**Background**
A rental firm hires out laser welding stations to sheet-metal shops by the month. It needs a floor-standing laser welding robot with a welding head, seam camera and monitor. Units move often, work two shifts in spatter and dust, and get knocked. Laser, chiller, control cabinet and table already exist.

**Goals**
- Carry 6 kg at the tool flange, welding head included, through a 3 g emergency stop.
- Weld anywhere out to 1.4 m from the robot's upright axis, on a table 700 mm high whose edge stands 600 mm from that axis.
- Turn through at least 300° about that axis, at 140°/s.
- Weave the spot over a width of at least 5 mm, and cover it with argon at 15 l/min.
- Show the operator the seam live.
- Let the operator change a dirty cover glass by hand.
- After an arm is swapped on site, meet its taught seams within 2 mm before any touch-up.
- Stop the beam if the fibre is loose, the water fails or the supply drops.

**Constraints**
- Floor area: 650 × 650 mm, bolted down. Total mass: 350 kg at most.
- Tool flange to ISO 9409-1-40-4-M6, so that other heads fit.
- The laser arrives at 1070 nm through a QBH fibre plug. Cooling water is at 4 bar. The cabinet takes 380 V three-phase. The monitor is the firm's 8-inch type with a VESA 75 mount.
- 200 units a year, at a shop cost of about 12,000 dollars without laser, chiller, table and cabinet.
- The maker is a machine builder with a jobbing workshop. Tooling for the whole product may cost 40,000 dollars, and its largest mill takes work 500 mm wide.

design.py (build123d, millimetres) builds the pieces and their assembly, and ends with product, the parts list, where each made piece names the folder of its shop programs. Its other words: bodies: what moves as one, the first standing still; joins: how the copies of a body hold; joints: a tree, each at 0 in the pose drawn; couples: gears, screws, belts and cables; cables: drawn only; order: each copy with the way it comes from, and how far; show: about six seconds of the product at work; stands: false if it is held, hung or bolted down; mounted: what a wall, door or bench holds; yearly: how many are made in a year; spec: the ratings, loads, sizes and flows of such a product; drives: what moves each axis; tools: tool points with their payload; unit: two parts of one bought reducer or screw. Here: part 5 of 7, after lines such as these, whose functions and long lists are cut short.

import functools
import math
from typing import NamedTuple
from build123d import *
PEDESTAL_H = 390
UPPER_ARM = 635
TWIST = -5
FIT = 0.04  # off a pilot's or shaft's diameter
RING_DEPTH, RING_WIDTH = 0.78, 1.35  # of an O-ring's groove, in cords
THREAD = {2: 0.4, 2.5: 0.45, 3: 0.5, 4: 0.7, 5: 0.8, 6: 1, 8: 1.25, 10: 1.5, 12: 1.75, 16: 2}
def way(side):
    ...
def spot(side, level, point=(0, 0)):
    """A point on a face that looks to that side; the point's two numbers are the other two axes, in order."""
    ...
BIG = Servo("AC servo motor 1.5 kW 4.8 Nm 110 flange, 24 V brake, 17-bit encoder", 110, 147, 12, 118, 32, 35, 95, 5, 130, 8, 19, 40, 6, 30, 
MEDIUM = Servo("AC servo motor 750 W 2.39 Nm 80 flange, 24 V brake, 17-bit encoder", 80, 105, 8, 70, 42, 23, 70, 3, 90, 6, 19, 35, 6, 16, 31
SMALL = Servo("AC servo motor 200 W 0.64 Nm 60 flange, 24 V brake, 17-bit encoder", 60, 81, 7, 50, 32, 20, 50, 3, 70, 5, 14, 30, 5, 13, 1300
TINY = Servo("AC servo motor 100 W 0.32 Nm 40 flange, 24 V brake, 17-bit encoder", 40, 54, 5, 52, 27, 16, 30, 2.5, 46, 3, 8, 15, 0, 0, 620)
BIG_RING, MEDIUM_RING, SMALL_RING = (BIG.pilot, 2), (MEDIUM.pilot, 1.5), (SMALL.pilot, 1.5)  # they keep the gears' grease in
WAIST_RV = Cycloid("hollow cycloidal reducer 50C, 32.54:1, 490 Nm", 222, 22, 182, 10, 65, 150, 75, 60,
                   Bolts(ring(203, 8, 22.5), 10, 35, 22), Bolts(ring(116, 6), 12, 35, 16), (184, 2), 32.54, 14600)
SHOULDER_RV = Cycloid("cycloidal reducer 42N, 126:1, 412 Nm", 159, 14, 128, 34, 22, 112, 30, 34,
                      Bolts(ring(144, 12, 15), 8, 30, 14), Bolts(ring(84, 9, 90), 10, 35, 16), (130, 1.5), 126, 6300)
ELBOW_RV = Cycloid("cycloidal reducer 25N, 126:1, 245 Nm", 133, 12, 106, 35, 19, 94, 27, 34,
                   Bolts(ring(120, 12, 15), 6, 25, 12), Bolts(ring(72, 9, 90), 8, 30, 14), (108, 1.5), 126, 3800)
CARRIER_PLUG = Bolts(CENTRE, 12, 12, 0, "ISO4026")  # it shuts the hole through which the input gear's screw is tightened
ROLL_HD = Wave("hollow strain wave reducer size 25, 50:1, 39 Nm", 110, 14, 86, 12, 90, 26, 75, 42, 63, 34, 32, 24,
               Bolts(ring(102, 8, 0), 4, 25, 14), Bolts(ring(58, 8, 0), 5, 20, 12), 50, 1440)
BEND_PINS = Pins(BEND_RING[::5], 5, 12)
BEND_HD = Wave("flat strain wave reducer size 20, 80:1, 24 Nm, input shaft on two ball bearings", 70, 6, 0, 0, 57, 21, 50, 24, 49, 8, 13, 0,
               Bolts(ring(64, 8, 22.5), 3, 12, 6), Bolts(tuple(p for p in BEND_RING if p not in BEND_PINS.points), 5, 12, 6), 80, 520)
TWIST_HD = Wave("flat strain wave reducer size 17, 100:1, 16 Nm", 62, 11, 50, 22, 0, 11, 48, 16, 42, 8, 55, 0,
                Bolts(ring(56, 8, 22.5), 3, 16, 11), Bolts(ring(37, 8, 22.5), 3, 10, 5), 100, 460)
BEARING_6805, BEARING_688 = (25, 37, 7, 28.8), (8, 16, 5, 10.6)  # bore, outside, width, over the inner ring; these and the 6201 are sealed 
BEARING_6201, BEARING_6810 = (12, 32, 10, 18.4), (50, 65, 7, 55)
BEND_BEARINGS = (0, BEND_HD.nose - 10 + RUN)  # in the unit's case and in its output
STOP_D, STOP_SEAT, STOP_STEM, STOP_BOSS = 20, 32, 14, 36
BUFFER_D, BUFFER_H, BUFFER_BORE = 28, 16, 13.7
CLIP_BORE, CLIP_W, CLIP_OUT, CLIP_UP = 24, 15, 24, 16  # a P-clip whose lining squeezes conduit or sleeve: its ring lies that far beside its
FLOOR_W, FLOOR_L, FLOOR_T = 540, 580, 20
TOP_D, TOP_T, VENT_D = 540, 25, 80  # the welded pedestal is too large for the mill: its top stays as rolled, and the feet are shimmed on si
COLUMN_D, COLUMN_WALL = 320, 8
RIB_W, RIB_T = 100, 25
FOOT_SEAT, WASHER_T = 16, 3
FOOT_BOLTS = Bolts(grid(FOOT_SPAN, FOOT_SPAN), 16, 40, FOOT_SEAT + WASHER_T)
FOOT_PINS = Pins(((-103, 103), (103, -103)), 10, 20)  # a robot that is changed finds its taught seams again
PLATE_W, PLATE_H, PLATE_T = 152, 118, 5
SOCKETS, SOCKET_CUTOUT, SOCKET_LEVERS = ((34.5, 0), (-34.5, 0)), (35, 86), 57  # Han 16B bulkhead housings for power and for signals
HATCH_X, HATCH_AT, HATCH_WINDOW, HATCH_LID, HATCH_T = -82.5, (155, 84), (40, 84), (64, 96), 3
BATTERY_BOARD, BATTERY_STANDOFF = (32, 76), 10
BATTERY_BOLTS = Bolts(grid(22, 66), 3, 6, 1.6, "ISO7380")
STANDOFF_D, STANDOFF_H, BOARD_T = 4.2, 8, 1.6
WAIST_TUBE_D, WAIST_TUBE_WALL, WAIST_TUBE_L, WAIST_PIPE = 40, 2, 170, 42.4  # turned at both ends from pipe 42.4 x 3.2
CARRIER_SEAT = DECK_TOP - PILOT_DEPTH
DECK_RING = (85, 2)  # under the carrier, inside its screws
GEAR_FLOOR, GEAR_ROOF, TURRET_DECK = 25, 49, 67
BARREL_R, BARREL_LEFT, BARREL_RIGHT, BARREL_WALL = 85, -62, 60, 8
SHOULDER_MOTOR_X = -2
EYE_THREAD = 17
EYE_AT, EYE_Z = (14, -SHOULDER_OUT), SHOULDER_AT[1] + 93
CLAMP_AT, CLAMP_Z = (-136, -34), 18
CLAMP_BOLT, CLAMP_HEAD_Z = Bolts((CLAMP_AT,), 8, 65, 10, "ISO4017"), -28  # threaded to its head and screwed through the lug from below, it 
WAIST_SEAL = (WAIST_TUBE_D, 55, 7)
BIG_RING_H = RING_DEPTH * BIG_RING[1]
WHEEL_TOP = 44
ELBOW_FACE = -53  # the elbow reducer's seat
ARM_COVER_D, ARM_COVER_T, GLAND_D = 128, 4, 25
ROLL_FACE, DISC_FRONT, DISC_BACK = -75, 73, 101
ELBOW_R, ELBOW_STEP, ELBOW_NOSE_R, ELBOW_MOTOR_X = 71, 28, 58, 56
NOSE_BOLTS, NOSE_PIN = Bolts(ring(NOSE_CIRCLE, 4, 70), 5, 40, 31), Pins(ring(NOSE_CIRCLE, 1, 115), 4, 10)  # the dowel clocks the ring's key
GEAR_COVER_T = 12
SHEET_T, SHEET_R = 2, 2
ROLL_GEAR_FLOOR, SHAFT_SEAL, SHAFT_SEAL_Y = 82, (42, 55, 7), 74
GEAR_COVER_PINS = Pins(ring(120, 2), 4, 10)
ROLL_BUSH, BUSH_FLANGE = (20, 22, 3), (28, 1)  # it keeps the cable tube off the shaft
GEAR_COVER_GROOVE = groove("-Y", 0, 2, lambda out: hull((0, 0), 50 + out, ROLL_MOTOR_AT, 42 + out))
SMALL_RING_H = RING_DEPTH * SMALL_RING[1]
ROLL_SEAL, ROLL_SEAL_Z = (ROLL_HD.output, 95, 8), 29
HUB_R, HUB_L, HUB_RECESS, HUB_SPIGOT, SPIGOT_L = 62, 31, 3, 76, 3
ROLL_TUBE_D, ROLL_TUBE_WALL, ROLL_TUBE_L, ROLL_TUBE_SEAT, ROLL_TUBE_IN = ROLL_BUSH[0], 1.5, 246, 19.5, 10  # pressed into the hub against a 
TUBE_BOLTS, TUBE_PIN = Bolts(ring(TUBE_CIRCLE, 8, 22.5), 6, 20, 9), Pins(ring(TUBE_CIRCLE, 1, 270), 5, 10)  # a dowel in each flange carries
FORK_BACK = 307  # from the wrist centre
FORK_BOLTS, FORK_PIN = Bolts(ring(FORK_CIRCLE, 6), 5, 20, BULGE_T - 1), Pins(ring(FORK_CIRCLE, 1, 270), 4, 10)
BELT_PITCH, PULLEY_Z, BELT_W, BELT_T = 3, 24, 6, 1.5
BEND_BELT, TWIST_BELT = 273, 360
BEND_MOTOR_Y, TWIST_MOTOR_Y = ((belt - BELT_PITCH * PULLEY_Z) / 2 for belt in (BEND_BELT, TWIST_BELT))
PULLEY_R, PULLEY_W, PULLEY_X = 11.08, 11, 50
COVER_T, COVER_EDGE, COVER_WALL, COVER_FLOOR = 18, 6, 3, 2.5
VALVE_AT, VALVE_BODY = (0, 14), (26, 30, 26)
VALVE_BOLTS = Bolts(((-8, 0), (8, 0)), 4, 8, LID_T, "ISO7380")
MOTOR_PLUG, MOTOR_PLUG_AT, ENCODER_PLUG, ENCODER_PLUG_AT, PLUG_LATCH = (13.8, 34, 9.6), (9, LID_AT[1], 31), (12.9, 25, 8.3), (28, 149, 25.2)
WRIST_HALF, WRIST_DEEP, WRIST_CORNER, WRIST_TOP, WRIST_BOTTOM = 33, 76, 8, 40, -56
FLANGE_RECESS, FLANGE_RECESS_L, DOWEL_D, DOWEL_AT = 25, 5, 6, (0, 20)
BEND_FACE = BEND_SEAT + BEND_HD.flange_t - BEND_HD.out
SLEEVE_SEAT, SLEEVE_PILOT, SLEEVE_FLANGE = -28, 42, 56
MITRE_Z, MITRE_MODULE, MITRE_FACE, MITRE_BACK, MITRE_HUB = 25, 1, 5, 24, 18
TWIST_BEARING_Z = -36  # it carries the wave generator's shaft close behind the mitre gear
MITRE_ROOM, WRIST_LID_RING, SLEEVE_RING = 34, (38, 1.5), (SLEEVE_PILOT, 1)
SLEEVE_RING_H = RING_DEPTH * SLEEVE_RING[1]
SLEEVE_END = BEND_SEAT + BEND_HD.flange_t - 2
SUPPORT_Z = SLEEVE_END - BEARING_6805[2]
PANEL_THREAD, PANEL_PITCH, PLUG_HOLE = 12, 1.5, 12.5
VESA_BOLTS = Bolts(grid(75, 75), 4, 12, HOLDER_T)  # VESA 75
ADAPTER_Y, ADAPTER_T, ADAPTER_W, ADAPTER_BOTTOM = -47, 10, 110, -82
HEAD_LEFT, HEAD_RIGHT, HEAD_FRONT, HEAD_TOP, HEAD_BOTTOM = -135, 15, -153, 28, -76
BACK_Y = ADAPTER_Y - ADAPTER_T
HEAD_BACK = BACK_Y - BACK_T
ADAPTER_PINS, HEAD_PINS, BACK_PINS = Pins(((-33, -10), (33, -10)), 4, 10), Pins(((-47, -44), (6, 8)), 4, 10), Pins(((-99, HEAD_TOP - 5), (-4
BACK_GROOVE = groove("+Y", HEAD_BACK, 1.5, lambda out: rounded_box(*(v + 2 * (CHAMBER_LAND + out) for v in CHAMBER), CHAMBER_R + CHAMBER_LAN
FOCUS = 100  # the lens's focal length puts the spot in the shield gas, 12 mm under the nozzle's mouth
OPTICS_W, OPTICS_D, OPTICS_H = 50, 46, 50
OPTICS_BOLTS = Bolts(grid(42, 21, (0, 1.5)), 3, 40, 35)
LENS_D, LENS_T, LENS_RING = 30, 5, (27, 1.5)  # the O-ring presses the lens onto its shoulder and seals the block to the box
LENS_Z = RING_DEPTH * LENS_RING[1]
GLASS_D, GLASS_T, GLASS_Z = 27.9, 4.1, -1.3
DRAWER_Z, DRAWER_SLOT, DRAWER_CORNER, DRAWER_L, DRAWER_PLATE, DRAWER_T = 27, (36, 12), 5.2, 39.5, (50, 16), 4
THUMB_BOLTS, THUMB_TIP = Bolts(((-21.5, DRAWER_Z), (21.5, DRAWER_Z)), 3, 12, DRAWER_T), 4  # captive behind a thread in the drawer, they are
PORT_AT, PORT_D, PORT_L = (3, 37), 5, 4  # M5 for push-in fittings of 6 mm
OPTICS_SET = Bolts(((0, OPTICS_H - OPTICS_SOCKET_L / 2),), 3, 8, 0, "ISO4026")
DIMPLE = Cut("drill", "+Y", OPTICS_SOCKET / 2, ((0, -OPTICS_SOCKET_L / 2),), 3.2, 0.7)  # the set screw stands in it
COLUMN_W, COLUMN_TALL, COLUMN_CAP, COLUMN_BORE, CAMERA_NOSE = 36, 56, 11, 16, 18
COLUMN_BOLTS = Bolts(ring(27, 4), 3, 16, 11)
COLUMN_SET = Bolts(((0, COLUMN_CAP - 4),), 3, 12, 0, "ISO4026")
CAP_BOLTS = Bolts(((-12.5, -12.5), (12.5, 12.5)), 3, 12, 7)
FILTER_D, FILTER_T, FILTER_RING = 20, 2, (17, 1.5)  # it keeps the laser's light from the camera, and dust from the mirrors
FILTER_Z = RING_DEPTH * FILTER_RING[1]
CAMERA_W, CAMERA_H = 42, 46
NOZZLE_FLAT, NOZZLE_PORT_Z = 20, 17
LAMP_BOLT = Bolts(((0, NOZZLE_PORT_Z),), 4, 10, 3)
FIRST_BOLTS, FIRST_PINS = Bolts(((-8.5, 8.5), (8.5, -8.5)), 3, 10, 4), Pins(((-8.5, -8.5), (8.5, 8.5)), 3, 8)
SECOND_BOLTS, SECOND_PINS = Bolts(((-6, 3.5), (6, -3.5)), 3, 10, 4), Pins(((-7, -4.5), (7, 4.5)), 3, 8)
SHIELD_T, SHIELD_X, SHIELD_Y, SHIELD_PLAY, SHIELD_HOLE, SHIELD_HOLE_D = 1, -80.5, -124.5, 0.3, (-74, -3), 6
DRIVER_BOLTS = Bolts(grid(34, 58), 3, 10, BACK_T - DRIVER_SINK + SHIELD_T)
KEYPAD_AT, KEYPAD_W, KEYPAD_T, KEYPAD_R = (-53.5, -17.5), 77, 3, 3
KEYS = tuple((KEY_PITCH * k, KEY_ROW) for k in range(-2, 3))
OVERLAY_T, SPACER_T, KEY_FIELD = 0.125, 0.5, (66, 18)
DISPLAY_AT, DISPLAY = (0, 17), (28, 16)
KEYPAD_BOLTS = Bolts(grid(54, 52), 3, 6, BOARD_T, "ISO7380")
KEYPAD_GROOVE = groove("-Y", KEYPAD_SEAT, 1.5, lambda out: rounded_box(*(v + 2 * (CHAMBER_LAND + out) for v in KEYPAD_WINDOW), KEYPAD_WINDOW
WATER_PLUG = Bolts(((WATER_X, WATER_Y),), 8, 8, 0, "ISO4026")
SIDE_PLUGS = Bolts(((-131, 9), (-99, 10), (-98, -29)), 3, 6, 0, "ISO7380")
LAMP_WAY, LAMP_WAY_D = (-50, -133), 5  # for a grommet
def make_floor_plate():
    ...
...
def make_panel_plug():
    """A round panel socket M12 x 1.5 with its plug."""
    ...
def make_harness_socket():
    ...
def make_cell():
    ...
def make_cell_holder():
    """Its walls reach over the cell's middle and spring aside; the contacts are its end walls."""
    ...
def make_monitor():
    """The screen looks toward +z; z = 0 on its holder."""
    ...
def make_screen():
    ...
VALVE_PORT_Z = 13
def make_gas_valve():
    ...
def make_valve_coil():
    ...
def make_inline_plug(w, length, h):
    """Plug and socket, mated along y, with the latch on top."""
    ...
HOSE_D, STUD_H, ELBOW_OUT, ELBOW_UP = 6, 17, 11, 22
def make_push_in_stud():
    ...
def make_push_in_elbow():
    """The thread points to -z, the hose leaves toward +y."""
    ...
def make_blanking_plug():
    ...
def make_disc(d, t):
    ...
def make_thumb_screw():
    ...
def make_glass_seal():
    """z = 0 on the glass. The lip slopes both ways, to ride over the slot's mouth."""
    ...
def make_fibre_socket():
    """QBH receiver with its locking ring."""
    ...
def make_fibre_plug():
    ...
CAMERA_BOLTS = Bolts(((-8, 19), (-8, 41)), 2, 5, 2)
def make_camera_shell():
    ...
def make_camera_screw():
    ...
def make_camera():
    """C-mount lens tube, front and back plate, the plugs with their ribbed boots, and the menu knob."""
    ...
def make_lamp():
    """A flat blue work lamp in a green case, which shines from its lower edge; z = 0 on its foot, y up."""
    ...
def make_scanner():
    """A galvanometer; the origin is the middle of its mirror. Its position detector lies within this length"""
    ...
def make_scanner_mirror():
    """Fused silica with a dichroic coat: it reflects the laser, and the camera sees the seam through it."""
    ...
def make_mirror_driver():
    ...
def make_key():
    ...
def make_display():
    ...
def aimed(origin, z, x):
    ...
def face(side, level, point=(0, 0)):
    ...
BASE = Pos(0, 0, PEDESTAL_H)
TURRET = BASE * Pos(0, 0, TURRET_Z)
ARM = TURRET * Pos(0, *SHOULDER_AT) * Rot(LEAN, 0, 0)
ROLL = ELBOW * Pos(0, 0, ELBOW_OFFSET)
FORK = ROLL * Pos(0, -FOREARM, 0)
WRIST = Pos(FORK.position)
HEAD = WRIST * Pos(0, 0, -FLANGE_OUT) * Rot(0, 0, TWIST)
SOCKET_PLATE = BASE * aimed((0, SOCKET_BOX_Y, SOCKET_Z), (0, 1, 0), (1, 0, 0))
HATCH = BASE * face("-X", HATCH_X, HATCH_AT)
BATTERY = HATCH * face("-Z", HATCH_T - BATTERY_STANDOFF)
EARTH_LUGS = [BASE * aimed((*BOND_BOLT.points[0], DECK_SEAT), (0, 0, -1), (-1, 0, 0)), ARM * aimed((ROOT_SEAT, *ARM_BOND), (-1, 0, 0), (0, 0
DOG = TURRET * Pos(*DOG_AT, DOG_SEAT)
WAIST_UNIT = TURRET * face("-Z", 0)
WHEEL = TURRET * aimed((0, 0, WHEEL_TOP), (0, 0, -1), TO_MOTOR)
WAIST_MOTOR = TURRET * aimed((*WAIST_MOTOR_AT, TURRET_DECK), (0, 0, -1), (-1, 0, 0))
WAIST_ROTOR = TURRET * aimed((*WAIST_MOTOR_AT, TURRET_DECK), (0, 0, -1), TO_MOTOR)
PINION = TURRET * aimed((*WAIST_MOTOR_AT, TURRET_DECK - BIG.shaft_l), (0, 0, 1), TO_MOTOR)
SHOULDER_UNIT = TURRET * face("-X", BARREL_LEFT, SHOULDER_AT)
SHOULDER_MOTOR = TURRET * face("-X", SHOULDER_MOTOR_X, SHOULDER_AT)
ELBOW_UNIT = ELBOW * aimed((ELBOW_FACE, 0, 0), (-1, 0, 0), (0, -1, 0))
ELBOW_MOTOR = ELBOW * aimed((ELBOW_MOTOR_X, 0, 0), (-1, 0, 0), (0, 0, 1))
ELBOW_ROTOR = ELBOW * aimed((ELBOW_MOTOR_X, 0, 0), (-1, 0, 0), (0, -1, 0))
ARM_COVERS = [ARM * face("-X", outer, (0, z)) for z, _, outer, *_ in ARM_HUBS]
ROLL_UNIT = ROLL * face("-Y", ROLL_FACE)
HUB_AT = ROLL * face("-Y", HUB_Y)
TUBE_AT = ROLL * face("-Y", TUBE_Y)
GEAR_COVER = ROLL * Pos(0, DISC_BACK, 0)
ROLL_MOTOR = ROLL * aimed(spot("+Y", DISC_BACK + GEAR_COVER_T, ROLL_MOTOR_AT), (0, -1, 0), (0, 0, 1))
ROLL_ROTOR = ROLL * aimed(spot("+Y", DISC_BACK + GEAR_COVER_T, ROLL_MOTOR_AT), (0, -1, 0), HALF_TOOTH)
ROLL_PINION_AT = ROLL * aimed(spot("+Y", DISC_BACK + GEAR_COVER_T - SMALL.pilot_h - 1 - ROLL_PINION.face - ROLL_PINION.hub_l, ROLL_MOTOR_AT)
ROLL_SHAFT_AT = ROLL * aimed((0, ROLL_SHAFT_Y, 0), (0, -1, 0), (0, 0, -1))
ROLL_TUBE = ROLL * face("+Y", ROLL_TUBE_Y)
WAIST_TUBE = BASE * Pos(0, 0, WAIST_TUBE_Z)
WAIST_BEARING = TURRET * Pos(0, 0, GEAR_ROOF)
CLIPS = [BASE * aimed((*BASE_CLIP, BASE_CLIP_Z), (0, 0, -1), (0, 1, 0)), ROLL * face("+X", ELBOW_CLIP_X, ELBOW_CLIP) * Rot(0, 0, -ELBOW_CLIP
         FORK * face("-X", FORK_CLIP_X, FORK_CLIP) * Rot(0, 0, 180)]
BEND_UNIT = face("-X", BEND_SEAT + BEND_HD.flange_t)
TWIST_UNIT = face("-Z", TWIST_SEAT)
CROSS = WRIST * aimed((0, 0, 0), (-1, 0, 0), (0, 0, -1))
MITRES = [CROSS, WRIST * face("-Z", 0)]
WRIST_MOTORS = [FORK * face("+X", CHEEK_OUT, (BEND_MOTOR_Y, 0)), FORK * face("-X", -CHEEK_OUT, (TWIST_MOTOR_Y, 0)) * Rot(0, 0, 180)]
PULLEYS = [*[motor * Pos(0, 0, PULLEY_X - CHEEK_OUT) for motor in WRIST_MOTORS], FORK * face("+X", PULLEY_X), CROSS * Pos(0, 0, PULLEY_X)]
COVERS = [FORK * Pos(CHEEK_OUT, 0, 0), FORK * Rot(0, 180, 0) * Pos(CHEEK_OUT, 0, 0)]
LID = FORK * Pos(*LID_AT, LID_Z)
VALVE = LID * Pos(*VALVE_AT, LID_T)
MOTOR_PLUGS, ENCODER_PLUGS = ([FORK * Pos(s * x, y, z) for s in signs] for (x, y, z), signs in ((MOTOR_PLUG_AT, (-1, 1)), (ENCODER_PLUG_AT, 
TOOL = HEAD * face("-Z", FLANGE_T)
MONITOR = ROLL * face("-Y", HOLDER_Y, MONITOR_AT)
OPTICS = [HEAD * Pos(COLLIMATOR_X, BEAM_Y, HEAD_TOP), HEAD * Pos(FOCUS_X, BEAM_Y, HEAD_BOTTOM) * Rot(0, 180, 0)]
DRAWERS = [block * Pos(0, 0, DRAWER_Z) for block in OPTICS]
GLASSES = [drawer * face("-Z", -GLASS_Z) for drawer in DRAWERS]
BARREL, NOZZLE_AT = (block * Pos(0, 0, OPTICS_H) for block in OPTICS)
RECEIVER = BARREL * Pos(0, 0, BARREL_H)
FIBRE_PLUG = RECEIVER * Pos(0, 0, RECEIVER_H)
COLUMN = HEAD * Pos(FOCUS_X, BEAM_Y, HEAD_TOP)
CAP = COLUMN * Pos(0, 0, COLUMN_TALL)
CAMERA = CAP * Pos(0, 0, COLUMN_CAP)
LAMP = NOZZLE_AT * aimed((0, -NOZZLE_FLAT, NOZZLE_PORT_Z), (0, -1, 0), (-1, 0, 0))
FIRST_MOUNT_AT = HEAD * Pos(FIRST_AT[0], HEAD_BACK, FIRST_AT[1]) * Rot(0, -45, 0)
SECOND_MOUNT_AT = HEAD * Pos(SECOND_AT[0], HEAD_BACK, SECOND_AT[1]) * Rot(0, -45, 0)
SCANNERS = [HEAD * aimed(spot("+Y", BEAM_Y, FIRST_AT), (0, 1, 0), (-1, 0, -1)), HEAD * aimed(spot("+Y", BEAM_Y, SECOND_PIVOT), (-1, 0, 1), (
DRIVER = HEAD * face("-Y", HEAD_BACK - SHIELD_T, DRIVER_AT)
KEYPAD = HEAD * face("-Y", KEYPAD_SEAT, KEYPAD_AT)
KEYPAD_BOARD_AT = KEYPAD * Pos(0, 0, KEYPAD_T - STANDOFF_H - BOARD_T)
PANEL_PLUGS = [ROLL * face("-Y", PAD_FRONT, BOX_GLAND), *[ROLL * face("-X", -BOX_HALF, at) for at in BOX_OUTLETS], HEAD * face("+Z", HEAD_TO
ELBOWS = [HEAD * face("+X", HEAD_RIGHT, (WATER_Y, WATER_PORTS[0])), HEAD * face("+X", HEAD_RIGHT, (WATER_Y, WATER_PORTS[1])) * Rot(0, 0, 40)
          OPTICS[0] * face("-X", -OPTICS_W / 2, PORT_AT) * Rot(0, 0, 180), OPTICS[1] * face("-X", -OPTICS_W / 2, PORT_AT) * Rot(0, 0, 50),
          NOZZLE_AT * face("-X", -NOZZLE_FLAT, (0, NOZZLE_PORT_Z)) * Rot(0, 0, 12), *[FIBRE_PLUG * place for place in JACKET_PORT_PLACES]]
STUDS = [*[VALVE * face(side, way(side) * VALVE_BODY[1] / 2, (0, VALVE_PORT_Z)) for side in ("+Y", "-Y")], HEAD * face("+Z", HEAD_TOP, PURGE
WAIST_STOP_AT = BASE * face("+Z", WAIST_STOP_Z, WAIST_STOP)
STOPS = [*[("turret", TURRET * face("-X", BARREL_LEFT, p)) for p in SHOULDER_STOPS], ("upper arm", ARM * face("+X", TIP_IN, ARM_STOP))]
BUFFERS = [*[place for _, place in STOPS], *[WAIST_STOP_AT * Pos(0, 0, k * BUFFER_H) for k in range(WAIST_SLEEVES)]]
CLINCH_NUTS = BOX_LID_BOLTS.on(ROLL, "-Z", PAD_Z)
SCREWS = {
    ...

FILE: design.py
    "Optics block screw": (OPTICS_BOLTS, [("head", block, "+Z", OPTICS_BOLTS.grip) for block in OPTICS]),
    "Optics set screw": (OPTICS_SET, [("head", OPTICS[1], "+Y", DIMPLE.level - DIMPLE.depth - 0.27 + OPTICS_SET.length)]),
    "Column screw": (COLUMN_BOLTS, [("head", COLUMN, "+Z", COLUMN_BOLTS.grip)]),
    "Column cap screw": (CAP_BOLTS, [("head", CAP, "+Z", CAP_BOLTS.grip)]),
    "Camera set screw": (COLUMN_SET, [("head", CAP * Rot(0, 0, 45), "-Y", (FIT - CAMERA_NOSE) / 2 - COLUMN_SET.length)]),
    "Lamp screw": (LAMP_BOLT, [("head", NOZZLE_AT, "-Y", -NOZZLE_FLAT - LAMP_BOLT.grip)]),
    "Water plug": (WATER_PLUG, [("head", HEAD, "-Z", HEAD_BOTTOM)]),
    "Side plug": (SIDE_PLUGS, [("head", HEAD, "+X", HEAD_RIGHT)]),
}


def screws(name):
    bolts, uses = SCREWS[name]
    return [place * make_screw(bolts.standard, bolts.size, bolts.length) for _, *seat in uses for place in bolts.on(*seat)]


# Each kind of dowel with its pattern, its body, the piece that it is pressed into, the frame, and the side and level of that piece's face.
DOWELS = {
    "Foot dowel": (FOOT_PINS, "ground", "Pedestal top-1", BASE, "+Z", 0),
    "Gear cover dowel": (GEAR_COVER_PINS, "elbow", "Elbow housing-1", ROLL, "+Y", DISC_BACK),
    "Nose ring dowel": (NOSE_PIN, "elbow", "Elbow housing-1", ROLL, "-Y", ROLL_FACE),
    "Hub dowel": (TUBE_PIN, "forearm", "Forearm hub-1", HUB_AT, "+Z", HUB_L),
    "Fork dowel": (FORK_PIN, "forearm", "Fork-1", FORK, "+Y", FORK_BACK),
    "Bend dowel": (BEND_PINS, "wrist", "Wrist body-1", WRIST, "+X", BEND_FACE),
    "Adapter dowel": (ADAPTER_PINS, "head", "Head bracket-1", HEAD, "-Y", ADAPTER_Y),
    "Head dowel": (HEAD_PINS, "head", "Adapter plate-1", HEAD, "-Y", BACK_Y),
    "Back plate dowel": (BACK_PINS, "head", "Head box-1", HEAD, "+Y", HEAD_BACK),
    "First mount dowel": (FIRST_PINS, "head", "First mount-1", FIRST_MOUNT_AT, "+Y", 0),
    "Second mount dowel": (SECOND_PINS, "head", "Second mount-1", SECOND_MOUNT_AT, "+Y", 0),
}


def dowels(name):
    pins, _, _, *seat = DOWELS[name]
    return [place * make_dowel(pins.d, pins.length) for place in pins.on(*seat)]


def at_each(places, piece):
    return [place * piece for place in places]


if __name__ == "__main__":
    assembly = Compound(children=[
        Pos(0, 0, 0) * make_floor_plate(),  # Floor plate-1
        Pos(0, 0, FLOOR_T) * make_pedestal_column(),  # Pedestal column-1
        *at_each([Rot(0, 0, 90 * k) * face("-Y", RIB_T / 2, (COLUMN_D / 2, FLOOR_T)) for k in range(4)], make_pedestal_rib()),  # Pedestal rib
        Pos(0, 0, PEDESTAL_H - TOP_T) * make_pedestal_top(),  # Pedestal top-1
        BASE * make_base(),  # Base-1
        *at_each(FOOT_BOLTS.on(BASE, "+Z", FOOT_SEAT), make_washer()),  # Foot washer
        SOCKET_PLATE * make_socket_plate(),  # Socket plate-1
        SOCKET_PLATE * Pos(*SOCKETS[0], PLATE_T) * make_harness_socket(),  # Power socket-1
        SOCKET_PLATE * Pos(*SOCKETS[1], PLATE_T) * make_harness_socket(),  # Signal socket-1
        *at_each(EARTH_LUGS, make_earth_lug()),  # Earth lug
        *at_each(CLIPS, make_p_clip()),  # Harness clip
        HATCH * make_battery_lid(),  # Battery lid-1
        *at_each(BATTERY_BOLTS.on(HATCH, "-Z", HATCH_T), make_standoff()),  # Standoff
        BATTERY * make_battery_board(),  # Battery board-1
        BATTERY * Pos(0, 0, BOARD_T) * make_cell_holder(),  # Cell holder-1
        BATTERY * Pos(0, 0, BOARD_T) * make_cell(),  # Encoder cell-1
        WAIST_TUBE * make_waist_tube(),  # Waist tube-1
        *at_each([WAIST_TUBE * face("+Z", WAIST_TUBE_L), WAIST_TUBE * face("-Z", 0)], make_tube_grommet(WAIST_TUBE_D, WAIST_TUBE_WALL)),  # Waist tube grommet
        WAIST_STOP_AT * make_waist_stop_pin(),  # Waist stop pin-1
        *at_each([place for _, place in STOPS], make_stop_pin()),  # Stop pin
        *at_each(BUFFERS, make_buffer()),  # Buffer
        BASE * Pos(0, 0, CARRIER_SEAT - RING_DEPTH / 2 * DECK_RING[1]) * make_o_ring(*DECK_RING),  # Deck O-ring-1
        WAIST_BEARING * make_inner_ring(BEARING_6810),  # Bearing 6810 inner ring-1
        WAIST_BEARING * make_outer_ring(BEARING_6810),  # Bearing 6810 outer ring-1
        WAIST_UNIT * make_cycloid_case(WAIST_RV),  # Waist reducer case-1
        WAIST_UNIT * make_cycloid_carrier(WAIST_RV),  # Waist reducer carrier-1
        WAIST_UNIT * Pos(0, 0, WAIST_RV.nose - 6) * make_cycloid_seal(WAIST_RV),  # Waist reducer seal-1
        WHEEL * Pos(0, 0, WHEEL_TOP) * make_centre_gear(),  # Waist reducer centre gear-1
        WAIST_UNIT * Pos(0, 0, RING_DEPTH / 2 * WAIST_RV.o_ring[1]) * make_o_ring(*WAIST_RV.o_ring),  # Waist O-ring-1
        WHEEL * make_waist_wheel(),  # Waist wheel-1
        PINION * make_waist_pinion(),  # Waist pinion-1
        TURRET * make_turret(),  # Turret-1
        DOG * make_stop_dog(),  # Stop dog-1
        TURRET * Pos(0, 0, TURRET_DECK - WAIST_SEAL[2]) * make_lip_seal(*WAIST_SEAL),  # Waist tube seal-1
        TURRET * Pos(*EYE_AT, EYE_Z) * Rot(0, 0, 15) * make_eye_bolt(),  # Eye bolt-1
        TURRET * Pos(*CLAMP_AT, CLAMP_Z) * make_conduit_clamp(),  # Conduit clamp-1
        TURRET * Pos(*CLAMP_AT, CLAMP_Z + CLAMP_BOLT.grip) * make_lock_nut(CLAMP_BOLT.size, 13, 6.8),  # Clamp nut-1
        *at_each([WAIST_MOTOR, SHOULDER_MOTOR], make_stator(BIG)),  # Big motor stator
        *at_each([WAIST_ROTOR, SHOULDER_MOTOR], make_rotor(BIG)),  # Big motor rotor
        *at_each([WAIST_MOTOR, SHOULDER_MOTOR], make_brake(BIG)),  # Big motor brake
        *at_each([WAIST_MOTOR, SHOULDER_MOTOR], make_encoder(BIG)),  # Big motor encoder
        *at_each([motor * Pos(0, 0, BIG_RING_H / 2) for motor in (WAIST_MOTOR, SHOULDER_MOTOR)], make_o_ring(*BIG_RING)),  # Big motor O-ring
        SHOULDER_UNIT * make_cycloid_case(SHOULDER_RV),  # Shoulder reducer case-1
        ARM * aimed((BARREL_LEFT, 0, 0), (-1, 0, 0), (0, -1, 0)) * make_cycloid_carrier(SHOULDER_RV),  # Shoulder reducer carrier-1
        SHOULDER_UNIT * Pos(0, 0, SHOULDER_RV.nose - 6) * make_cycloid_seal(SHOULDER_RV),  # Shoulder reducer seal-1
        SHOULDER_UNIT * make_cycloid_input(BIG, SHOULDER_MOTOR_X - BARREL_LEFT),  # Shoulder reducer input-1
        SHOULDER_UNIT * Pos(0, 0, RING_DEPTH / 2 * SHOULDER_RV.o_ring[1]) * make_o_ring(*SHOULDER_RV.o_ring),  # Shoulder O-ring-1
        ARM * make_upper_arm(),  # Upper arm-1
        *at_each(ARM_COVERS, make_arm_cover()),  # Arm cover
        *at_each([cover * Pos(0, 0, ARM_COVER_T) for cover in ARM_COVERS], make_conduit_gland()),  # Conduit gland
        *at_each([cover * face("-Z", 0) for cover in ARM_COVERS], make_lock_nut(GLAND_D, 32, 5)),  # Gland nut
        ELBOW_UNIT * make_cycloid_case(ELBOW_RV),  # Elbow reducer case-1
        ARM * aimed((ELBOW_FACE, 0, UPPER_ARM), (-1, 0, 0), (0, -1, 0)) * make_cycloid_carrier(ELBOW_RV),  # Elbow reducer carrier-1
        ELBOW_UNIT * Pos(0, 0, ELBOW_RV.nose - 6) * make_cycloid_seal(ELBOW_RV),  # Elbow reducer seal-1
        ELBOW_UNIT * make_cycloid_input(MEDIUM, ELBOW_MOTOR_X - ELBOW_FACE),  # Elbow reducer input-1
        ELBOW_UNIT * Pos(0, 0, RING_DEPTH / 2 * ELBOW_RV.o_ring[1]) * make_o_ring(*ELBOW_RV.o_ring),  # Elbow O-ring-1
        ROLL * make_elbow_housing(),  # Elbow housing-1
        ELBOW_MOTOR * make_stator(MEDIUM),  # Elbow motor stator-1
        ELBOW_ROTOR * make_rotor(MEDIUM),  # Elbow motor rotor-1
        ELBOW_MOTOR * make_brake(MEDIUM),  # Elbow motor brake-1
        ELBOW_MOTOR * make_encoder(MEDIUM),  # Elbow motor encoder-1
        ELBOW_MOTOR * Pos(0, 0, RING_DEPTH / 2 * MEDIUM_RING[1]) * make_o_ring(*MEDIUM_RING),  # Elbow motor O-ring-1
        ROLL_UNIT * make_wave_case(ROLL_HD),  # Roll reducer case-1
        ROLL_UNIT * make_flexspline(ROLL_HD),  # Roll flexspline-1
        ROLL_UNIT * Rot(0, 0, -90) * make_wave_generator(ROLL_HD),  # Roll wave generator-1
        ROLL_UNIT * make_nose_ring(),  # Nose ring-1
        ROLL_UNIT * Pos(0, 0, ROLL_SEAL_Z) * make_lip_seal(ROLL_SEAL[0] - FIT, *ROLL_SEAL[1:]),  # Roll seal-1
        ROLL_SHAFT_AT * make_roll_shaft(),  # Roll shaft-1
        *at_each([ROLL_SHAFT_AT, CROSS * Pos(0, 0, SUPPORT_Z)], make_inner_ring(BEARING_6805)),  # Bearing 6805 inner ring
        *at_each([ROLL_SHAFT_AT, CROSS * Pos(0, 0, SUPPORT_Z)], make_outer_ring(BEARING_6805)),  # Bearing 6805 outer ring
        GEAR_COVER * make_gear_cover(),  # Gear cover-1
        GEAR_COVER * make_laid_ring(GEAR_COVER_GROOVE),  # Gear cover O-ring-1
        ROLL * face("+Y", SHAFT_SEAL_Y) * make_lip_seal(*SHAFT_SEAL),  # Roll shaft seal-1
        GEAR_COVER * face("+Y", GEAR_COVER_T - ROLL_BUSH[2]) * make_roll_bush(),  # Roll bush-1
        ROLL_MOTOR * Pos(0, 0, SMALL_RING_H / 2) * make_o_ring(*SMALL_RING),  # Roll motor O-ring-1

        ROLL_PINION_AT * make_roll_pinion(),  # Roll pinion-1
        ROLL_MOTOR * make_stator(SMALL),  # Roll motor stator-1
        ROLL_ROTOR * make_rotor(SMALL),  # Roll motor rotor-1
        ROLL_MOTOR * make_brake(SMALL),  # Roll motor brake-1
        ROLL_MOTOR * make_encoder(SMALL),  # Roll motor encoder-1
        ROLL * make_elbow_box(),  # Elbow box-1
        ROLL * make_box_lid(),  # Box lid-1
        *at_each(CLINCH_NUTS, make_clinch_nut()),  # Clinch nut
        *at_each(PANEL_PLUGS, make_panel_plug()),  # Panel plug
        *at_each([plug * face("-Z", -SHEET_T) for plug in PANEL_PLUGS[:-1]], make_lock_nut(PANEL_THREAD, 15, 3)),  # Panel nut
        ROLL * make_monitor_holder(),  # Monitor holder-1
        MONITOR * make_monitor(),  # Monitor-1
        MONITOR * make_screen(),  # Monitor screen-1
        HUB_AT * make_forearm_hub(),  # Forearm hub-1
        ROLL_TUBE * make_roll_tube(),  # Roll tube-1
        ROLL_TUBE * face("+Z", ROLL_TUBE_L) * make_tube_grommet(ROLL_TUBE_D, ROLL_TUBE_WALL),  # Roll tube grommet-1
        TUBE_AT * make_forearm_tube(),  # Forearm tube-1
        FORK * make_fork(),  # Fork-1
        *at_each(COVERS, make_fork_cover()),  # Fork cover
        *at_each([cover * face("+X", COVER_T) for cover in COVERS], make_name_plate()),  # Name plate
        LID * make_fork_lid(),  # Fork lid-1
        VALVE * make_gas_valve(),  # Gas valve-1
        VALVE * make_valve_coil(),  # Gas valve coil-1
        *at_each(MOTOR_PLUGS, make_inline_plug(*MOTOR_PLUG)),  # Wrist motor plug
        *at_each(ENCODER_PLUGS, make_inline_plug(*ENCODER_PLUG)),  # Wrist encoder plug
        *at_each(STUDS, make_push_in_stud()),  # Push-in stud
        *at_each(WRIST_MOTORS, make_motor_plate()),  # Motor plate
        *at_each(WRIST_MOTORS, make_stator(TINY)),  # Wrist motor stator
        *at_each(WRIST_MOTORS, make_rotor(TINY)),  # Wrist motor rotor
        *at_each(WRIST_MOTORS, make_brake(TINY)),  # Wrist motor brake
        *at_each(WRIST_MOTORS, make_encoder(TINY)),  # Wrist motor encoder
        *at_each(PULLEYS, make_pulley()),  # Pulley
        FORK * face("+X", PULLEY_X + (PULLEY_W - BELT_W) / 2) * make_belt(BEND_MOTOR_Y),  # Bend belt-1
        FORK * face("-X", -PULLEY_X - (PULLEY_W - BELT_W) / 2) * make_belt(TWIST_MOTOR_Y),  # Twist belt-1
        FORK * BEND_UNIT * make_wave_case(BEND_HD),  # Bend reducer case-1
        WRIST * BEND_UNIT * make_flexspline(BEND_HD),  # Bend flexspline-1
        FORK * BEND_UNIT * make_wave_generator(BEND_HD),  # Bend wave generator-1
        *at_each([FORK * BEND_UNIT * Pos(0, 0, z) for z in BEND_BEARINGS], make_inner_ring(BEARING_688)),  # Bend bearing inner ring
        *at_each([FORK * BEND_UNIT * Pos(0, 0, z) for z in BEND_BEARINGS], make_outer_ring(BEARING_688)),  # Bend bearing outer ring
        FORK * face("-X", 0) * make_support_cap(),  # Support cap-1
        WRIST * make_wrist_body(),  # Wrist body-1
        WRIST * Pos(0, 0, WRIST_TOP) * make_wrist_lid(),  # Wrist lid-1
        WRIST * Pos(0, 0, WRIST_TOP - RING_DEPTH / 2 * WRIST_LID_RING[1]) * make_o_ring(*WRIST_LID_RING),  # Wrist lid O-ring-1
        CROSS * Pos(0, 0, -SLEEVE_SEAT - SLEEVE_RING_H / 2) * make_o_ring(*SLEEVE_RING),  # Sleeve O-ring-1
        WRIST * Pos(0, 0, TWIST_BEARING_Z) * make_inner_ring(BEARING_6201),  # Bearing 6201 inner ring-1
        WRIST * Pos(0, 0, TWIST_BEARING_Z) * make_outer_ring(BEARING_6201),  # Bearing 6201 outer ring-1
        CROSS * make_bevel_sleeve(),  # Bevel sleeve-1
        CROSS * make_cross_shaft(),  # Cross shaft-1
        *at_each([CROSS * Pos(0, 0, z) for z in (MITRE_BACK, SLEEVE_END - BEARING_688[2])], make_inner_ring(BEARING_688)),  # Bearing 688 inner ring
        *at_each([CROSS * Pos(0, 0, z) for z in (MITRE_BACK, SLEEVE_END - BEARING_688[2])], make_outer_ring(BEARING_688)),  # Bearing 688 outer ring
        *at_each(MITRES, make_mitre_gear()),  # Mitre gear
        WRIST * TWIST_UNIT * make_wave_case(TWIST_HD),  # Twist reducer case-1
        WRIST * Rot(0, 0, TWIST) * TWIST_UNIT * make_flexspline(TWIST_HD),  # Twist flexspline-1
        WRIST * TWIST_UNIT * make_wave_generator(TWIST_HD),  # Twist wave generator-1
        TOOL * make_tool_flange(),  # Tool flange-1
        HEAD * Pos(DOWEL_AT[0], -DOWEL_AT[1], -9.5) * make_dowel(DOWEL_D, 16),  # Dowel-1
        HEAD * make_head_bracket(),  # Head bracket-1
        HEAD * make_adapter_plate(),  # Adapter plate-1
        HEAD * make_back_plate(),  # Back plate-1
        HEAD * make_head_box(),  # Head box-1
        HEAD * make_laid_ring(BACK_GROOVE),  # Back plate O-ring-1
        HEAD * make_beam_shield(),  # Beam shield-1
        HEAD * face("-X", SHIELD_X - SHIELD_T / 2, SHIELD_HOLE) * make_lead_grommet(SHIELD_HOLE_D, 2, 5),  # Shield grommet-1
        HEAD * face("-Z", HEAD_BOTTOM, LAMP_WAY) * make_lead_grommet(LAMP_WAY_D, 6, 2.5),  # Lamp grommet-1
        FIRST_MOUNT_AT * make_first_mount(),  # First mount-1
        SECOND_MOUNT_AT * make_second_mount(),  # Second mount-1
        *at_each(SCANNERS, make_scanner()),  # Scanner
        *at_each(SCANNERS, make_scanner_mirror()),  # Scanner mirror
        DRIVER * make_mirror_driver(),  # Mirror driver-1
        KEYPAD * make_keypad_panel(),  # Keypad panel-1
        HEAD * make_laid_ring(KEYPAD_GROOVE),  # Keypad O-ring-1
        KEYPAD * Pos(0, 0, KEYPAD_T) * make_keypad_spacer(),  # Keypad spacer-1
        KEYPAD * Pos(0, 0, KEYPAD_T + SPACER_T) * make_keypad_overlay(),  # Keypad overlay-1
        *at_each(KEYPAD_BOLTS.on(KEYPAD, "-Z", KEYPAD_T), make_blind_standoff()),  # Blind standoff
        KEYPAD_BOARD_AT * make_keypad_board(),  # Keypad board-1
        *at_each([KEYPAD_BOARD_AT * Pos(*at, BOARD_T) for at in KEYS], make_key()),  # Key
        KEYPAD_BOARD_AT * Pos(*DISPLAY_AT, BOARD_T) * make_display(),  # Display-1
        OPTICS[0] * make_collimator_block(),  # Collimator block-1
        OPTICS[1] * make_optics_block(),  # Optics block-1
        OPTICS[0] * Pos(0, 0, LENS_Z) * make_disc(LENS_D, LENS_T),  # Collimating lens-1
        OPTICS[1] * Pos(0, 0, LENS_Z) * make_disc(LENS_D, LENS_T),  # Focus lens-1
        *at_each([block * Pos(0, 0, LENS_Z / 2) for block in OPTICS], make_o_ring(*LENS_RING)),  # Lens O-ring
        *at_each(DRAWERS, make_drawer()),  # Drawer
        *at_each(GLASSES, make_disc(GLASS_D, GLASS_T)),  # Cover glass
        *at_each([glass * Pos(0, 0, GLASS_T) for glass in GLASSES], make_glass_seal()),  # Glass seal
        *at_each([place for block in OPTICS for place in THUMB_BOLTS.on(block, "-Y", -OPTICS_D / 2 - DRAWER_T)], make_thumb_screw()),  # Thumb screw
        BARREL * make_collimator_barrel(),  # Collimator barrel-1
        RECEIVER * make_fibre_socket(),  # Fibre socket-1
        FIBRE_PLUG * make_fibre_plug(),  # Fibre plug-1
        COLUMN * make_camera_column(),  # Camera column-1
        COLUMN * Pos(0, 0, FILTER_Z) * make_disc(FILTER_D, FILTER_T),  # Camera filter-1
        COLUMN * Pos(0, 0, FILTER_Z / 2) * make_o_ring(*FILTER_RING),  # Filter O-ring-1
        CAP * make_column_cap(),  # Column cap-1
        CAMERA * make_camera(),  # Camera-1
        CAMERA * make_camera_shell(),  # Camera shell-1
        *at_each(CAMERA_BOLTS.on(CAMERA, "+X", CAMERA_W / 2 - 1), make_camera_screw()),  # Camera screw
        NOZZLE_AT * make_nozzle(),  # Nozzle-1
        LAMP * make_lamp(),  # Lamp-1
        *at_each(ELBOWS, make_push_in_elbow()),  # Push-in elbow
        ELBOWS[4] * face("+Y", ELBOW_UP, (0, ELBOW_OUT)) * make_blanking_plug(),  # Blanking plug-1
        *screws("Foot bolt"),  # Foot bolt
        *screws("Earth screw"),  # Earth screw
        *screws("Bond screw"),  # Bond screw
        *screws("Clip screw"),  # Clip screw
        *screws("Socket plate screw"),  # Socket plate screw
        *screws("Socket screw"),  # Socket screw
        *screws("Battery lid screw"),  # Battery lid screw
        *screws("Battery board screw"),  # Battery board screw
        *screws("Waist carrier screw"),  # Waist carrier screw
        *screws("Waist case screw"),  # Waist case screw
        *screws("Stop dog screw"),  # Stop dog screw
        *screws("Wheel set screw"),  # Wheel set screw
        *screws("Waist pinion set screw"),  # Waist pinion set screw
        *screws("Big motor screw"),  # Big motor screw
        *screws("Waist grease plug"),  # Waist grease plug
        *screws("Shoulder grease plug"),  # Shoulder grease plug
        *screws("Clamp screw"),  # Clamp screw
        *screws("Waist outlet plug"),  # Waist outlet plug
        *screws("Shoulder input screw"),  # Shoulder input screw
        *screws("Elbow input screw"),  # Elbow input screw
        *screws("Carrier plug"),  # Carrier plug
        *screws("Shoulder case screw"),  # Shoulder case screw
        *screws("Shoulder carrier screw"),  # Shoulder carrier screw
        *screws("Elbow carrier screw"),  # Elbow carrier screw
        *screws("Arm cover screw"),  # Arm cover screw
        *screws("Elbow case screw"),  # Elbow case screw
        *screws("Elbow motor screw"),  # Elbow motor screw
        *screws("Elbow grease plug"),  # Elbow grease plug
        *screws("Roll case screw"),  # Roll case screw
        *screws("Nose ring screw"),  # Nose ring screw
        *screws("Gear cover screw"),  # Gear cover screw
        *screws("Roll motor screw"),  # Roll motor screw
        *screws("Roll pinion set screw"),  # Roll pinion set screw
        *screws("Roll shaft set screw"),  # Roll shaft set screw
        *screws("Key way plug"),  # Key way plug
        *screws("Roll grease plug"),  # Roll grease plug
        *screws("Roll outlet plug"),  # Roll outlet plug
        *screws("Box screw"),  # Box screw
        *screws("Box lid screw"),  # Box lid screw
        *screws("Holder screw"),  # Holder screw
        *screws("Monitor screw"),  # Monitor screw
        *screws("Hub screw"),  # Hub screw
        *screws("Forearm screw"),  # Forearm screw
        *screws("Fork screw"),  # Fork screw
        *screws("Cheek screw"),  # Cheek screw
        *screws("Wrist motor screw"),  # Wrist motor screw
        *screws("Motor plate screw"),  # Motor plate screw
        *screws("Pulley set screw"),  # Pulley set screw
        *screws("Mitre set screw"),  # Mitre set screw
        *screws("Fork cover screw"),  # Fork cover screw
        *screws("Name plate screw"),  # Name plate screw
        *screws("Fork lid screw"),  # Fork lid screw
        *screws("Valve screw"),  # Valve screw
        *screws("Wrist body screw"),  # Wrist body screw
        *screws("Sleeve screw"),  # Sleeve screw
        *screws("Twist case screw"),  # Twist case screw
        *screws("Wrist lid screw"),  # Wrist lid screw
        *screws("Wrist grease plug"),  # Wrist grease plug
        *screws("Tool flange screw"),  # Tool flange screw
        *screws("Bracket screw"),  # Bracket screw
        *screws("Adapter screw"),  # Adapter screw
        *screws("Head screw"),  # Head screw
        *screws("Back plate screw"),  # Back plate screw
        *screws("First mount screw"),  # First mount screw
        *screws("Second mount screw"),  # Second mount screw
        *screws("Scanner set screw"),  # Scanner set screw
        *screws("Driver screw"),  # Driver screw
        *screws("Keypad board screw"),  # Keypad board screw
        *screws("Keypad screw"),  # Keypad screw
        *screws("Optics block screw"),  # Optics block screw
        *screws("Optics set screw"),  # Optics set screw
        *screws("Column screw"),  # Column screw
        *screws("Column cap screw"),  # Column cap screw
        *screws("Camera set screw"),  # Camera set screw
        *screws("Lamp screw"),  # Lamp screw
        *screws("Water plug"),  # Water plug
        *screws("Side plug"),  # Side plug
        *dowels("Foot dowel"),  # Foot dowel
        *dowels("Gear cover dowel"),  # Gear cover dowel
        *dowels("Nose ring dowel"),  # Nose ring dowel
        *dowels("Hub dowel"),  # Hub dowel
        *dowels("Fork dowel"),  # Fork dowel
        *dowels("Bend dowel"),  # Bend dowel
        *dowels("Adapter dowel"),  # Adapter dowel
        *dowels("Head dowel"),  # Head dowel
        *dowels("Back plate dowel"),  # Back plate dowel
        *dowels("First mount dowel"),  # First mount dowel
        *dowels("Second mount dowel"),  # Second mount dowel
    ])


# ================================================================ product
ORANGE, RED, BLACK, SILVER, GOLD = "#dd7a36 paint", "#e5501c paint", "#141416 paint", "aluminium", "gold"
IRON, CAST, BAR, STEEL, SHEET, GEAR_STEEL = "ductile iron", "aluminium A356", "aluminium 6061-T6", "mild steel S235", "steel DC01", "alloy steel 42CrMo4"
ALLOY_SHEET, SHAFT_STEEL, STAINLESS, STRONG_SHEET, FILM = "aluminium 5052-H32", "steel C45", "stainless steel 304", "structural steel S355", "PET"
MADE = {
    "Floor plate": (STEEL, RED), "Pedestal column": (STEEL, RED), "Pedestal rib": (STEEL, RED), "Pedestal top": (STEEL, RED),
    "Base": (IRON, BLACK), "Socket plate": (STEEL, BLACK), "Battery board": ("FR4", "green plastic"), "Waist tube": (STAINLESS, "stainless steel"),
    "Turret": (IRON, ORANGE), "Stop dog": (SHAFT_STEEL, ORANGE), "Waist wheel": (GEAR_STEEL, "steel"), "Waist pinion": (GEAR_STEEL, "steel"),
    "Upper arm": (IRON, ORANGE), "Arm cover": (STEEL, ORANGE),
    "Elbow housing": (CAST, ORANGE), "Nose ring": (BAR, ORANGE), "Gear cover": (BAR, ORANGE), "Roll shaft": (GEAR_STEEL, "steel"), "Roll pinion": (GEAR_STEEL, "steel"),
    "Elbow box": (STRONG_SHEET, "#d8401c paint"), "Box lid": (SHEET, "#d8401c paint"), "Monitor holder": (STRONG_SHEET, BLACK),
    "Forearm hub": (BAR, ORANGE), "Roll tube": (STAINLESS, "stainless steel"), "Forearm tube": (CAST, ORANGE), "Fork": (CAST, ORANGE),
    "Fork cover": (BAR, ORANGE), "Name plate": (ALLOY_SHEET, ORANGE), "Fork lid": (ALLOY_SHEET, ORANGE), "Motor plate": (STEEL, "zinc steel"), "Support cap": (BAR, SILVER),
    "Wrist body": (BAR, ORANGE), "Wrist lid": (BAR, ORANGE), "Bevel sleeve": (SHAFT_STEEL, "steel"), "Cross shaft": (GEAR_STEEL, "steel"), "Tool flange": (SHAFT_STEEL, "blackened steel"),
    "Head bracket": (BAR, SILVER), "Adapter plate": (BAR, SILVER), "Back plate": (BAR, SILVER), "Head box": (BAR, SILVER), "First mount": (BAR, SILVER), "Second mount": (BAR, SILVER),
    "Keypad panel": (ALLOY_SHEET, SILVER), "Keypad board": ("FR4", "green plastic"), "Optics block": (BAR, SILVER), "Drawer": (BAR, GOLD),
    "Collimator barrel": (BAR, GOLD), "Camera column": (BAR, SILVER), "Nozzle": (BAR, SILVER),
    "Collimator block": (BAR, SILVER), "Column cap": (BAR, SILVER), "Beam shield": (ALLOY_SHEET, "black aluminium"), "Keypad overlay": (FILM, "clear"),
    "Waist stop pin": (GEAR_STEEL, "blackened steel"), "Stop pin": (GEAR_STEEL, "blackened steel"), "Battery lid": (STEEL, BLACK), "Keypad spacer": (FILM, "#bfc2c7 plastic"),
}


def bought(name, finish, grams=None, material="steel", threads=()):
    return {"bought": name, "finish": finish, "material": material, **({"grams": round(grams, 1)} if grams else {}), **({"threads": list(threads)} if threads else {})}


def thread(male, d, start, end, pitch=None):
    return {"male": male, "d": d, "pitch": pitch or THREAD[d], "from": list(start), "to": list(end)}


def tapped(cuts):
    return [thread(False, cut.d, spot(cut.side, cut.level, p), spot(cut.side, cut.level - way(cut.side) * cut.depth, p)) for cut in cuts for p in cut.points]


def motor_pieces(name, motor, rear=BLACK):
    shares = (("stator", BLACK, 0.58, "steel"), ("rotor", "steel", 0.2, "steel"), ("brake", rear, 0.17, "steel"), ("encoder", rear, 0.05, "aluminium"))
    return {f"{name} {part}": bought(motor.name, finish, share * motor.grams, material, tapped(shaft_thread(motor)) if part == "rotor" else ())
            for part, finish, share, material in shares}


def o_ring(size, material="rubber NBR"):
    return {"bought": "ORING {}x{}".format(*size), "material": material}


def cycloid_pieces(name, unit, finish, third, grams):
    holes = unit.out_bolts.tapped("+Z", unit.out) + ([] if unit is WAIST_RV else CARRIER_PLUG.tapped("+Z", unit.out, unit.out - 13))
    return {f"{name} reducer case": bought(unit.name, finish, 0.38 * unit.grams),
            f"{name} reducer carrier": bought(unit.name, "steel", 0.615 * unit.grams - grams, threads=tapped(holes)),
            f"{name} reducer {third}": bought(unit.name, "steel", grams),
            f"{name} reducer seal": bought(unit.name, "black rubber", 0.005 * unit.grams, "rubber NBR"),
            f"{name} O-ring": o_ring(unit.o_ring)}


def wave_pieces(name, unit, finish="steel"):
    return {f"{name} reducer case": bought(unit.name, finish, 0.45 * unit.grams),
            f"{name} flexspline": bought(unit.name, "blackened steel", 0.35 * unit.grams, threads=tapped(unit.out_bolts.tapped("+Z", unit.out))),
            f"{name} wave generator": bought(unit.name, "steel", 0.2 * unit.grams)}


SCREW_FINISH = {**dict.fromkeys(("Forearm screw", "Nose ring screw", "Shoulder case screw", "Fork cover screw", "Name plate screw", "Fork lid screw", "Wrist lid screw", "Fork screw", "Elbow case screw"), ORANGE),
                **dict.fromkeys(("Clamp screw", "Adapter screw", "Side plug", "Column screw"), "zinc steel"), "Foot bolt": BLACK}
MONITOR_NAME, VALVE_NAME, CAMERA_NAME = "8 inch video monitor 12 V 6 W, VESA 75", "2/2 solenoid valve 24 V 3 W, ports M5", "C-mount camera 1.2 MP 12 V 2 W with lens tube"
SCANNER_NAME = "galvanometer scanner motor 15 V with dichroic mirror, reflects 1070 nm, passes 400 to 700 nm"
FITTING_THREAD = [thread(True, PORT_D, (0, 0, 0), (0, 0, -PORT_L))]
PIECES = {
    **{name: {"folder": name.lower().replace(" ", "_"), "material": material, "finish": finish} for name, (material, finish) in MADE.items()},
    **{name: {"bought": f"{b.standard} M{b.size:g}x{b.length}", **({"finish": SCREW_FINISH[name]} if name in SCREW_FINISH else {})} for name, (b, _) in SCREWS.items()},
    **motor_pieces("Big motor", BIG), **motor_pieces("Elbow motor", MEDIUM, "#8f9498 paint"), **motor_pieces("Roll motor", SMALL, "#8f9498 paint"), **motor_pieces("Wrist motor", TINY),
    **cycloid_pieces("Waist", WAIST_RV, "steel", "centre gear", 1150), **cycloid_pieces("Shoulder", SHOULDER_RV, ORANGE, "input", 230), **cycloid_pieces("Elbow", ELBOW_RV, ORANGE, "input", 300),
    **wave_pieces("Roll", ROLL_HD), **wave_pieces("Bend", BEND_HD), **wave_pieces("Twist", TWIST_HD, ORANGE),
    **{name: {"bought": f"ISO2338 {pins.d}x{pins.length}"} for name, (pins, *_) in DOWELS.items()},
    **{f"Bearing {size} {part} ring": {"bought": f"BEARING {size}"} for size in (6805, 688, 6201) for part in ("inner", "outer")},
    **{f"Bearing 6810 {part} ring": bought("deep groove ball bearing 6810, 50 x 65 x 7, open", "steel", grams) for part, grams in (("inner", 20), ("outer", 32))},
    **{f"Bend bearing {part} ring": bought(BEND_HD.name, "steel", grams) for part, grams in (("inner", 1.4), ("outer", 2.6))},
    "Foot washer": {"bought": "ISO7089 M16", "finish": BLACK}, "Standoff": {"bought": f"STANDOFF M3x{BATTERY_STANDOFF}"}, "Clinch nut": {"bought": "CLINCH M5"}, "Dowel": {"bought": "ISO2338 6x16"},

    "Clamp nut": {"bought": f"ISO4032 M{CLAMP_BOLT.size}"},
    "Lens O-ring": o_ring(LENS_RING, "rubber FKM"), "Filter O-ring": o_ring(FILTER_RING, "rubber FKM"), "Deck O-ring": o_ring(DECK_RING),
    "Big motor O-ring": o_ring(BIG_RING), "Elbow motor O-ring": o_ring(MEDIUM_RING), "Roll motor O-ring": o_ring(SMALL_RING),
    "Wrist lid O-ring": o_ring(WRIST_LID_RING), "Sleeve O-ring": o_ring(SLEEVE_RING),
    "Gear cover O-ring": bought("O-ring of 116 x 2, laid to its groove", "black rubber", 1.4, "rubber NBR"),
    "Back plate O-ring": bought("O-ring of 130 x 1.5, laid to its groove", "black rubber", 1.3, "rubber FKM"),
    "Keypad O-ring": bought("O-ring of 80 x 1.5, laid to its groove", "black rubber", 0.8, "rubber FKM"),
    "Glass seal": bought("sealing ring 30 x 24 for a cover glass, with PTFE-coated lip", "white plastic", 1.2, "rubber FKM"),
    "Shield grommet": bought("push-in grommet for a hole of 6", "white plastic", 0.1, "silicone"),
    "Lamp grommet": bought("sealing grommet for a hole of 5 and a lead of 2.5", "black rubber", 0.2, "rubber NBR"),
    "Wrist motor plug": bought("in-line plug and socket Mini-Fit Jr, 6 poles, keyed and latched, 600 V 8 A", "white plastic", 6, "PA6"),
    "Wrist encoder plug": bought("in-line plug and socket Micro-Fit 3.0, 8 poles, keyed and latched, 5 A", "black plastic", 3, "PA6"),
    "Blind standoff": bought("blind self-clinching standoff M3 x 8", SILVER, 0.2, "aluminium", [thread(False, 3, (0, 0, STANDOFF_H), (0, 0, 1))]),
    "Power socket": bought("Han 16B bulkhead housing with two levers and insert Han 32 EE, 32 poles and earth, 16 A 500 V", "#8f9498 paint", 230, "aluminium"),
    "Signal socket": bought("Han 16B bulkhead housing with two levers and insert Han 72 DD, 72 poles and earth, 10 A 250 V", "#8f9498 paint", 230, "aluminium"),
    "Earth lug": bought("ring terminal M6 for 2.5 mm2, tinned", "nickel", 1.2, "copper"),
    "Harness clip": bought(f"rubber-lined P-clip {CLIP_BORE} x {CLIP_W}, DIN 3016", "blackened steel", 22),
    "Encoder cell": bought("lithium cell ER14505 3.6 V, size AA, not rechargeable", "#6a3d9a plastic", 19, STAINLESS),
    "Cell holder": bought("holder for one AA cell with solder pins, Keystone 2460", "black plastic", 4, "PP"),
    "Buffer": bought(f"polyurethane sleeve {BUFFER_D} x {STOP_STEM} x {BUFFER_H}, 92 Shore A", "#dd7a36 plastic", 7.5, "TPU"),
    "Roll bush": bought("flanged polymer plain bearing {} x {} x {}".format(*ROLL_BUSH), "#55585c plastic", 0.7, "acetal (POM)"),
    "Blanking plug": bought("blanking plug for 6 mm push-in fittings", "black plastic", 0.6, "acetal (POM)"),
    "Waist tube seal": bought("radial lip seal 40 x 55 x 7", "black rubber", 12, "rubber NBR"),
    "Waist tube grommet": bought("end grommet for tube 40 x 2", "black rubber", 2, "rubber NBR"),
    "Roll tube grommet": bought("end grommet for tube 20 x 1.5", "black rubber", 1, "rubber NBR"),
    "Roll seal": bought("radial lip seal 75 x 95 x 8", "black rubber", 35, "rubber NBR"),
    "Roll shaft seal": bought("radial lip seal 42 x 55 x 7", "black rubber", 11, "rubber NBR"),
    "Eye bolt": bought("eye bolt DIN 580 M10", "zinc steel", 105, threads=[thread(True, 10, (0, 0, 0), (0, 0, -EYE_THREAD))]),
    "Conduit clamp": bought("conduit holder for 25 mm", ORANGE, 40, "aluminium"),
    "Conduit gland": bought("conduit gland M25 x 1.5", "black plastic", 18, "PA6", [thread(True, GLAND_D, (0, 0, 0), (0, 0, -11), 1.5)]),
    "Gland nut": bought("lock nut M25 x 1.5", "black plastic", 3, "PA6", [thread(False, GLAND_D, (0, 0, 0), (0, 0, 5), 1.5)]),
    "Panel plug": bought("round panel socket M12 x 1.5 with plug, 17 poles, 1.5 A", "nickel", 22, "brass", [thread(True, PANEL_THREAD, (0, 0, 0), (0, 0, -9), PANEL_PITCH)]),
    "Panel nut": bought("lock nut M12 x 1.5", "nickel", 2, "brass", [thread(False, PANEL_THREAD, (0, 0, 0), (0, 0, 3), PANEL_PITCH)]),
    "Monitor": bought(MONITOR_NAME, "black plastic", 520, "ABS", tapped(VESA_BOLTS.tapped("-Z", 0))),
    "Monitor screen": bought(MONITOR_NAME, "#4f8088 plastic", 160, "glass"),
    "Gas valve": bought(VALVE_NAME, "#6f6f62 paint", 55, "aluminium", [*tapped(VALVE_BOLTS.tapped("-Z", 0)), *[
        thread(False, PORT_D, (0, s * VALVE_BODY[1] / 2, VALVE_PORT_Z), (0, s * (VALVE_BODY[1] / 2 - PORT_L - 1), VALVE_PORT_Z)) for s in (1, -1)]]),
    "Gas valve coil": bought(VALVE_NAME, "black plastic", 60, "PA6"),
    "Push-in stud": bought("push-in fitting M5 for 6 mm tube", "nickel", 6, "brass", FITTING_THREAD),
    "Push-in elbow": bought("swivel push-in elbow M5 for 6 mm tube", "nickel", 10, "brass", FITTING_THREAD),
    "Pulley": bought("toothed pulley HTD 3M, 24 teeth, bore 8, flanged", SILVER, 10, "aluminium", tapped(PULLEY_SET.tapped("+X", PULLEY_R, PULLEY_R - 4))),
    "Bend belt": bought(f"toothed belt HTD {BEND_BELT}-3M-6", "black rubber", 4, "rubber CR"),
    "Twist belt": bought(f"toothed belt HTD {TWIST_BELT}-3M-6", "black rubber", 5, "rubber CR"),
    "Mitre gear": bought("mitre gear module 1, 25 teeth, bore 8, case-hardened", "steel", 28, threads=tapped(MITRE_SET.tapped("+X", MITRE_HUB / 2, MITRE_HUB / 2 - 4))),
    "Scanner": bought(SCANNER_NAME, "nickel", 22), "Scanner mirror": bought(SCANNER_NAME, "clear", 6, "glass"),
    "Mirror driver": bought("two-channel galvanometer driver 24 V 10 W with ready output", "green plastic", 60, "FR4", tapped(DRIVER_BOLTS.tapped("-Z", 0))),
    "Key": bought("tactile switch 6 x 6 with round cap, 12 V 50 mA", "#2f7fd0 plastic", 0.5, "PA6"),
    "Display": bought("OLED display module 0.96 inch, I2C, 5 V 0.1 W", "#5aa9e6 plastic", 4, "glass"),
    "Collimating lens": bought("fused silica lens 30, f 100, coated for 1070 nm", "clear", 8, "glass"),
    "Focus lens": bought(f"fused silica lens 30, f {FOCUS}, coated for 1070 nm", "clear", 8, "glass"),
    "Cover glass": bought(f"fused silica window {GLASS_D} x {GLASS_T}, coated for 1070 nm", "clear", 5.5, "glass"),
    "Camera filter": bought(f"short-pass filter {FILTER_D} x {FILTER_T}, blocks 1070 nm to OD 6", "clear", 1.6, "glass"),
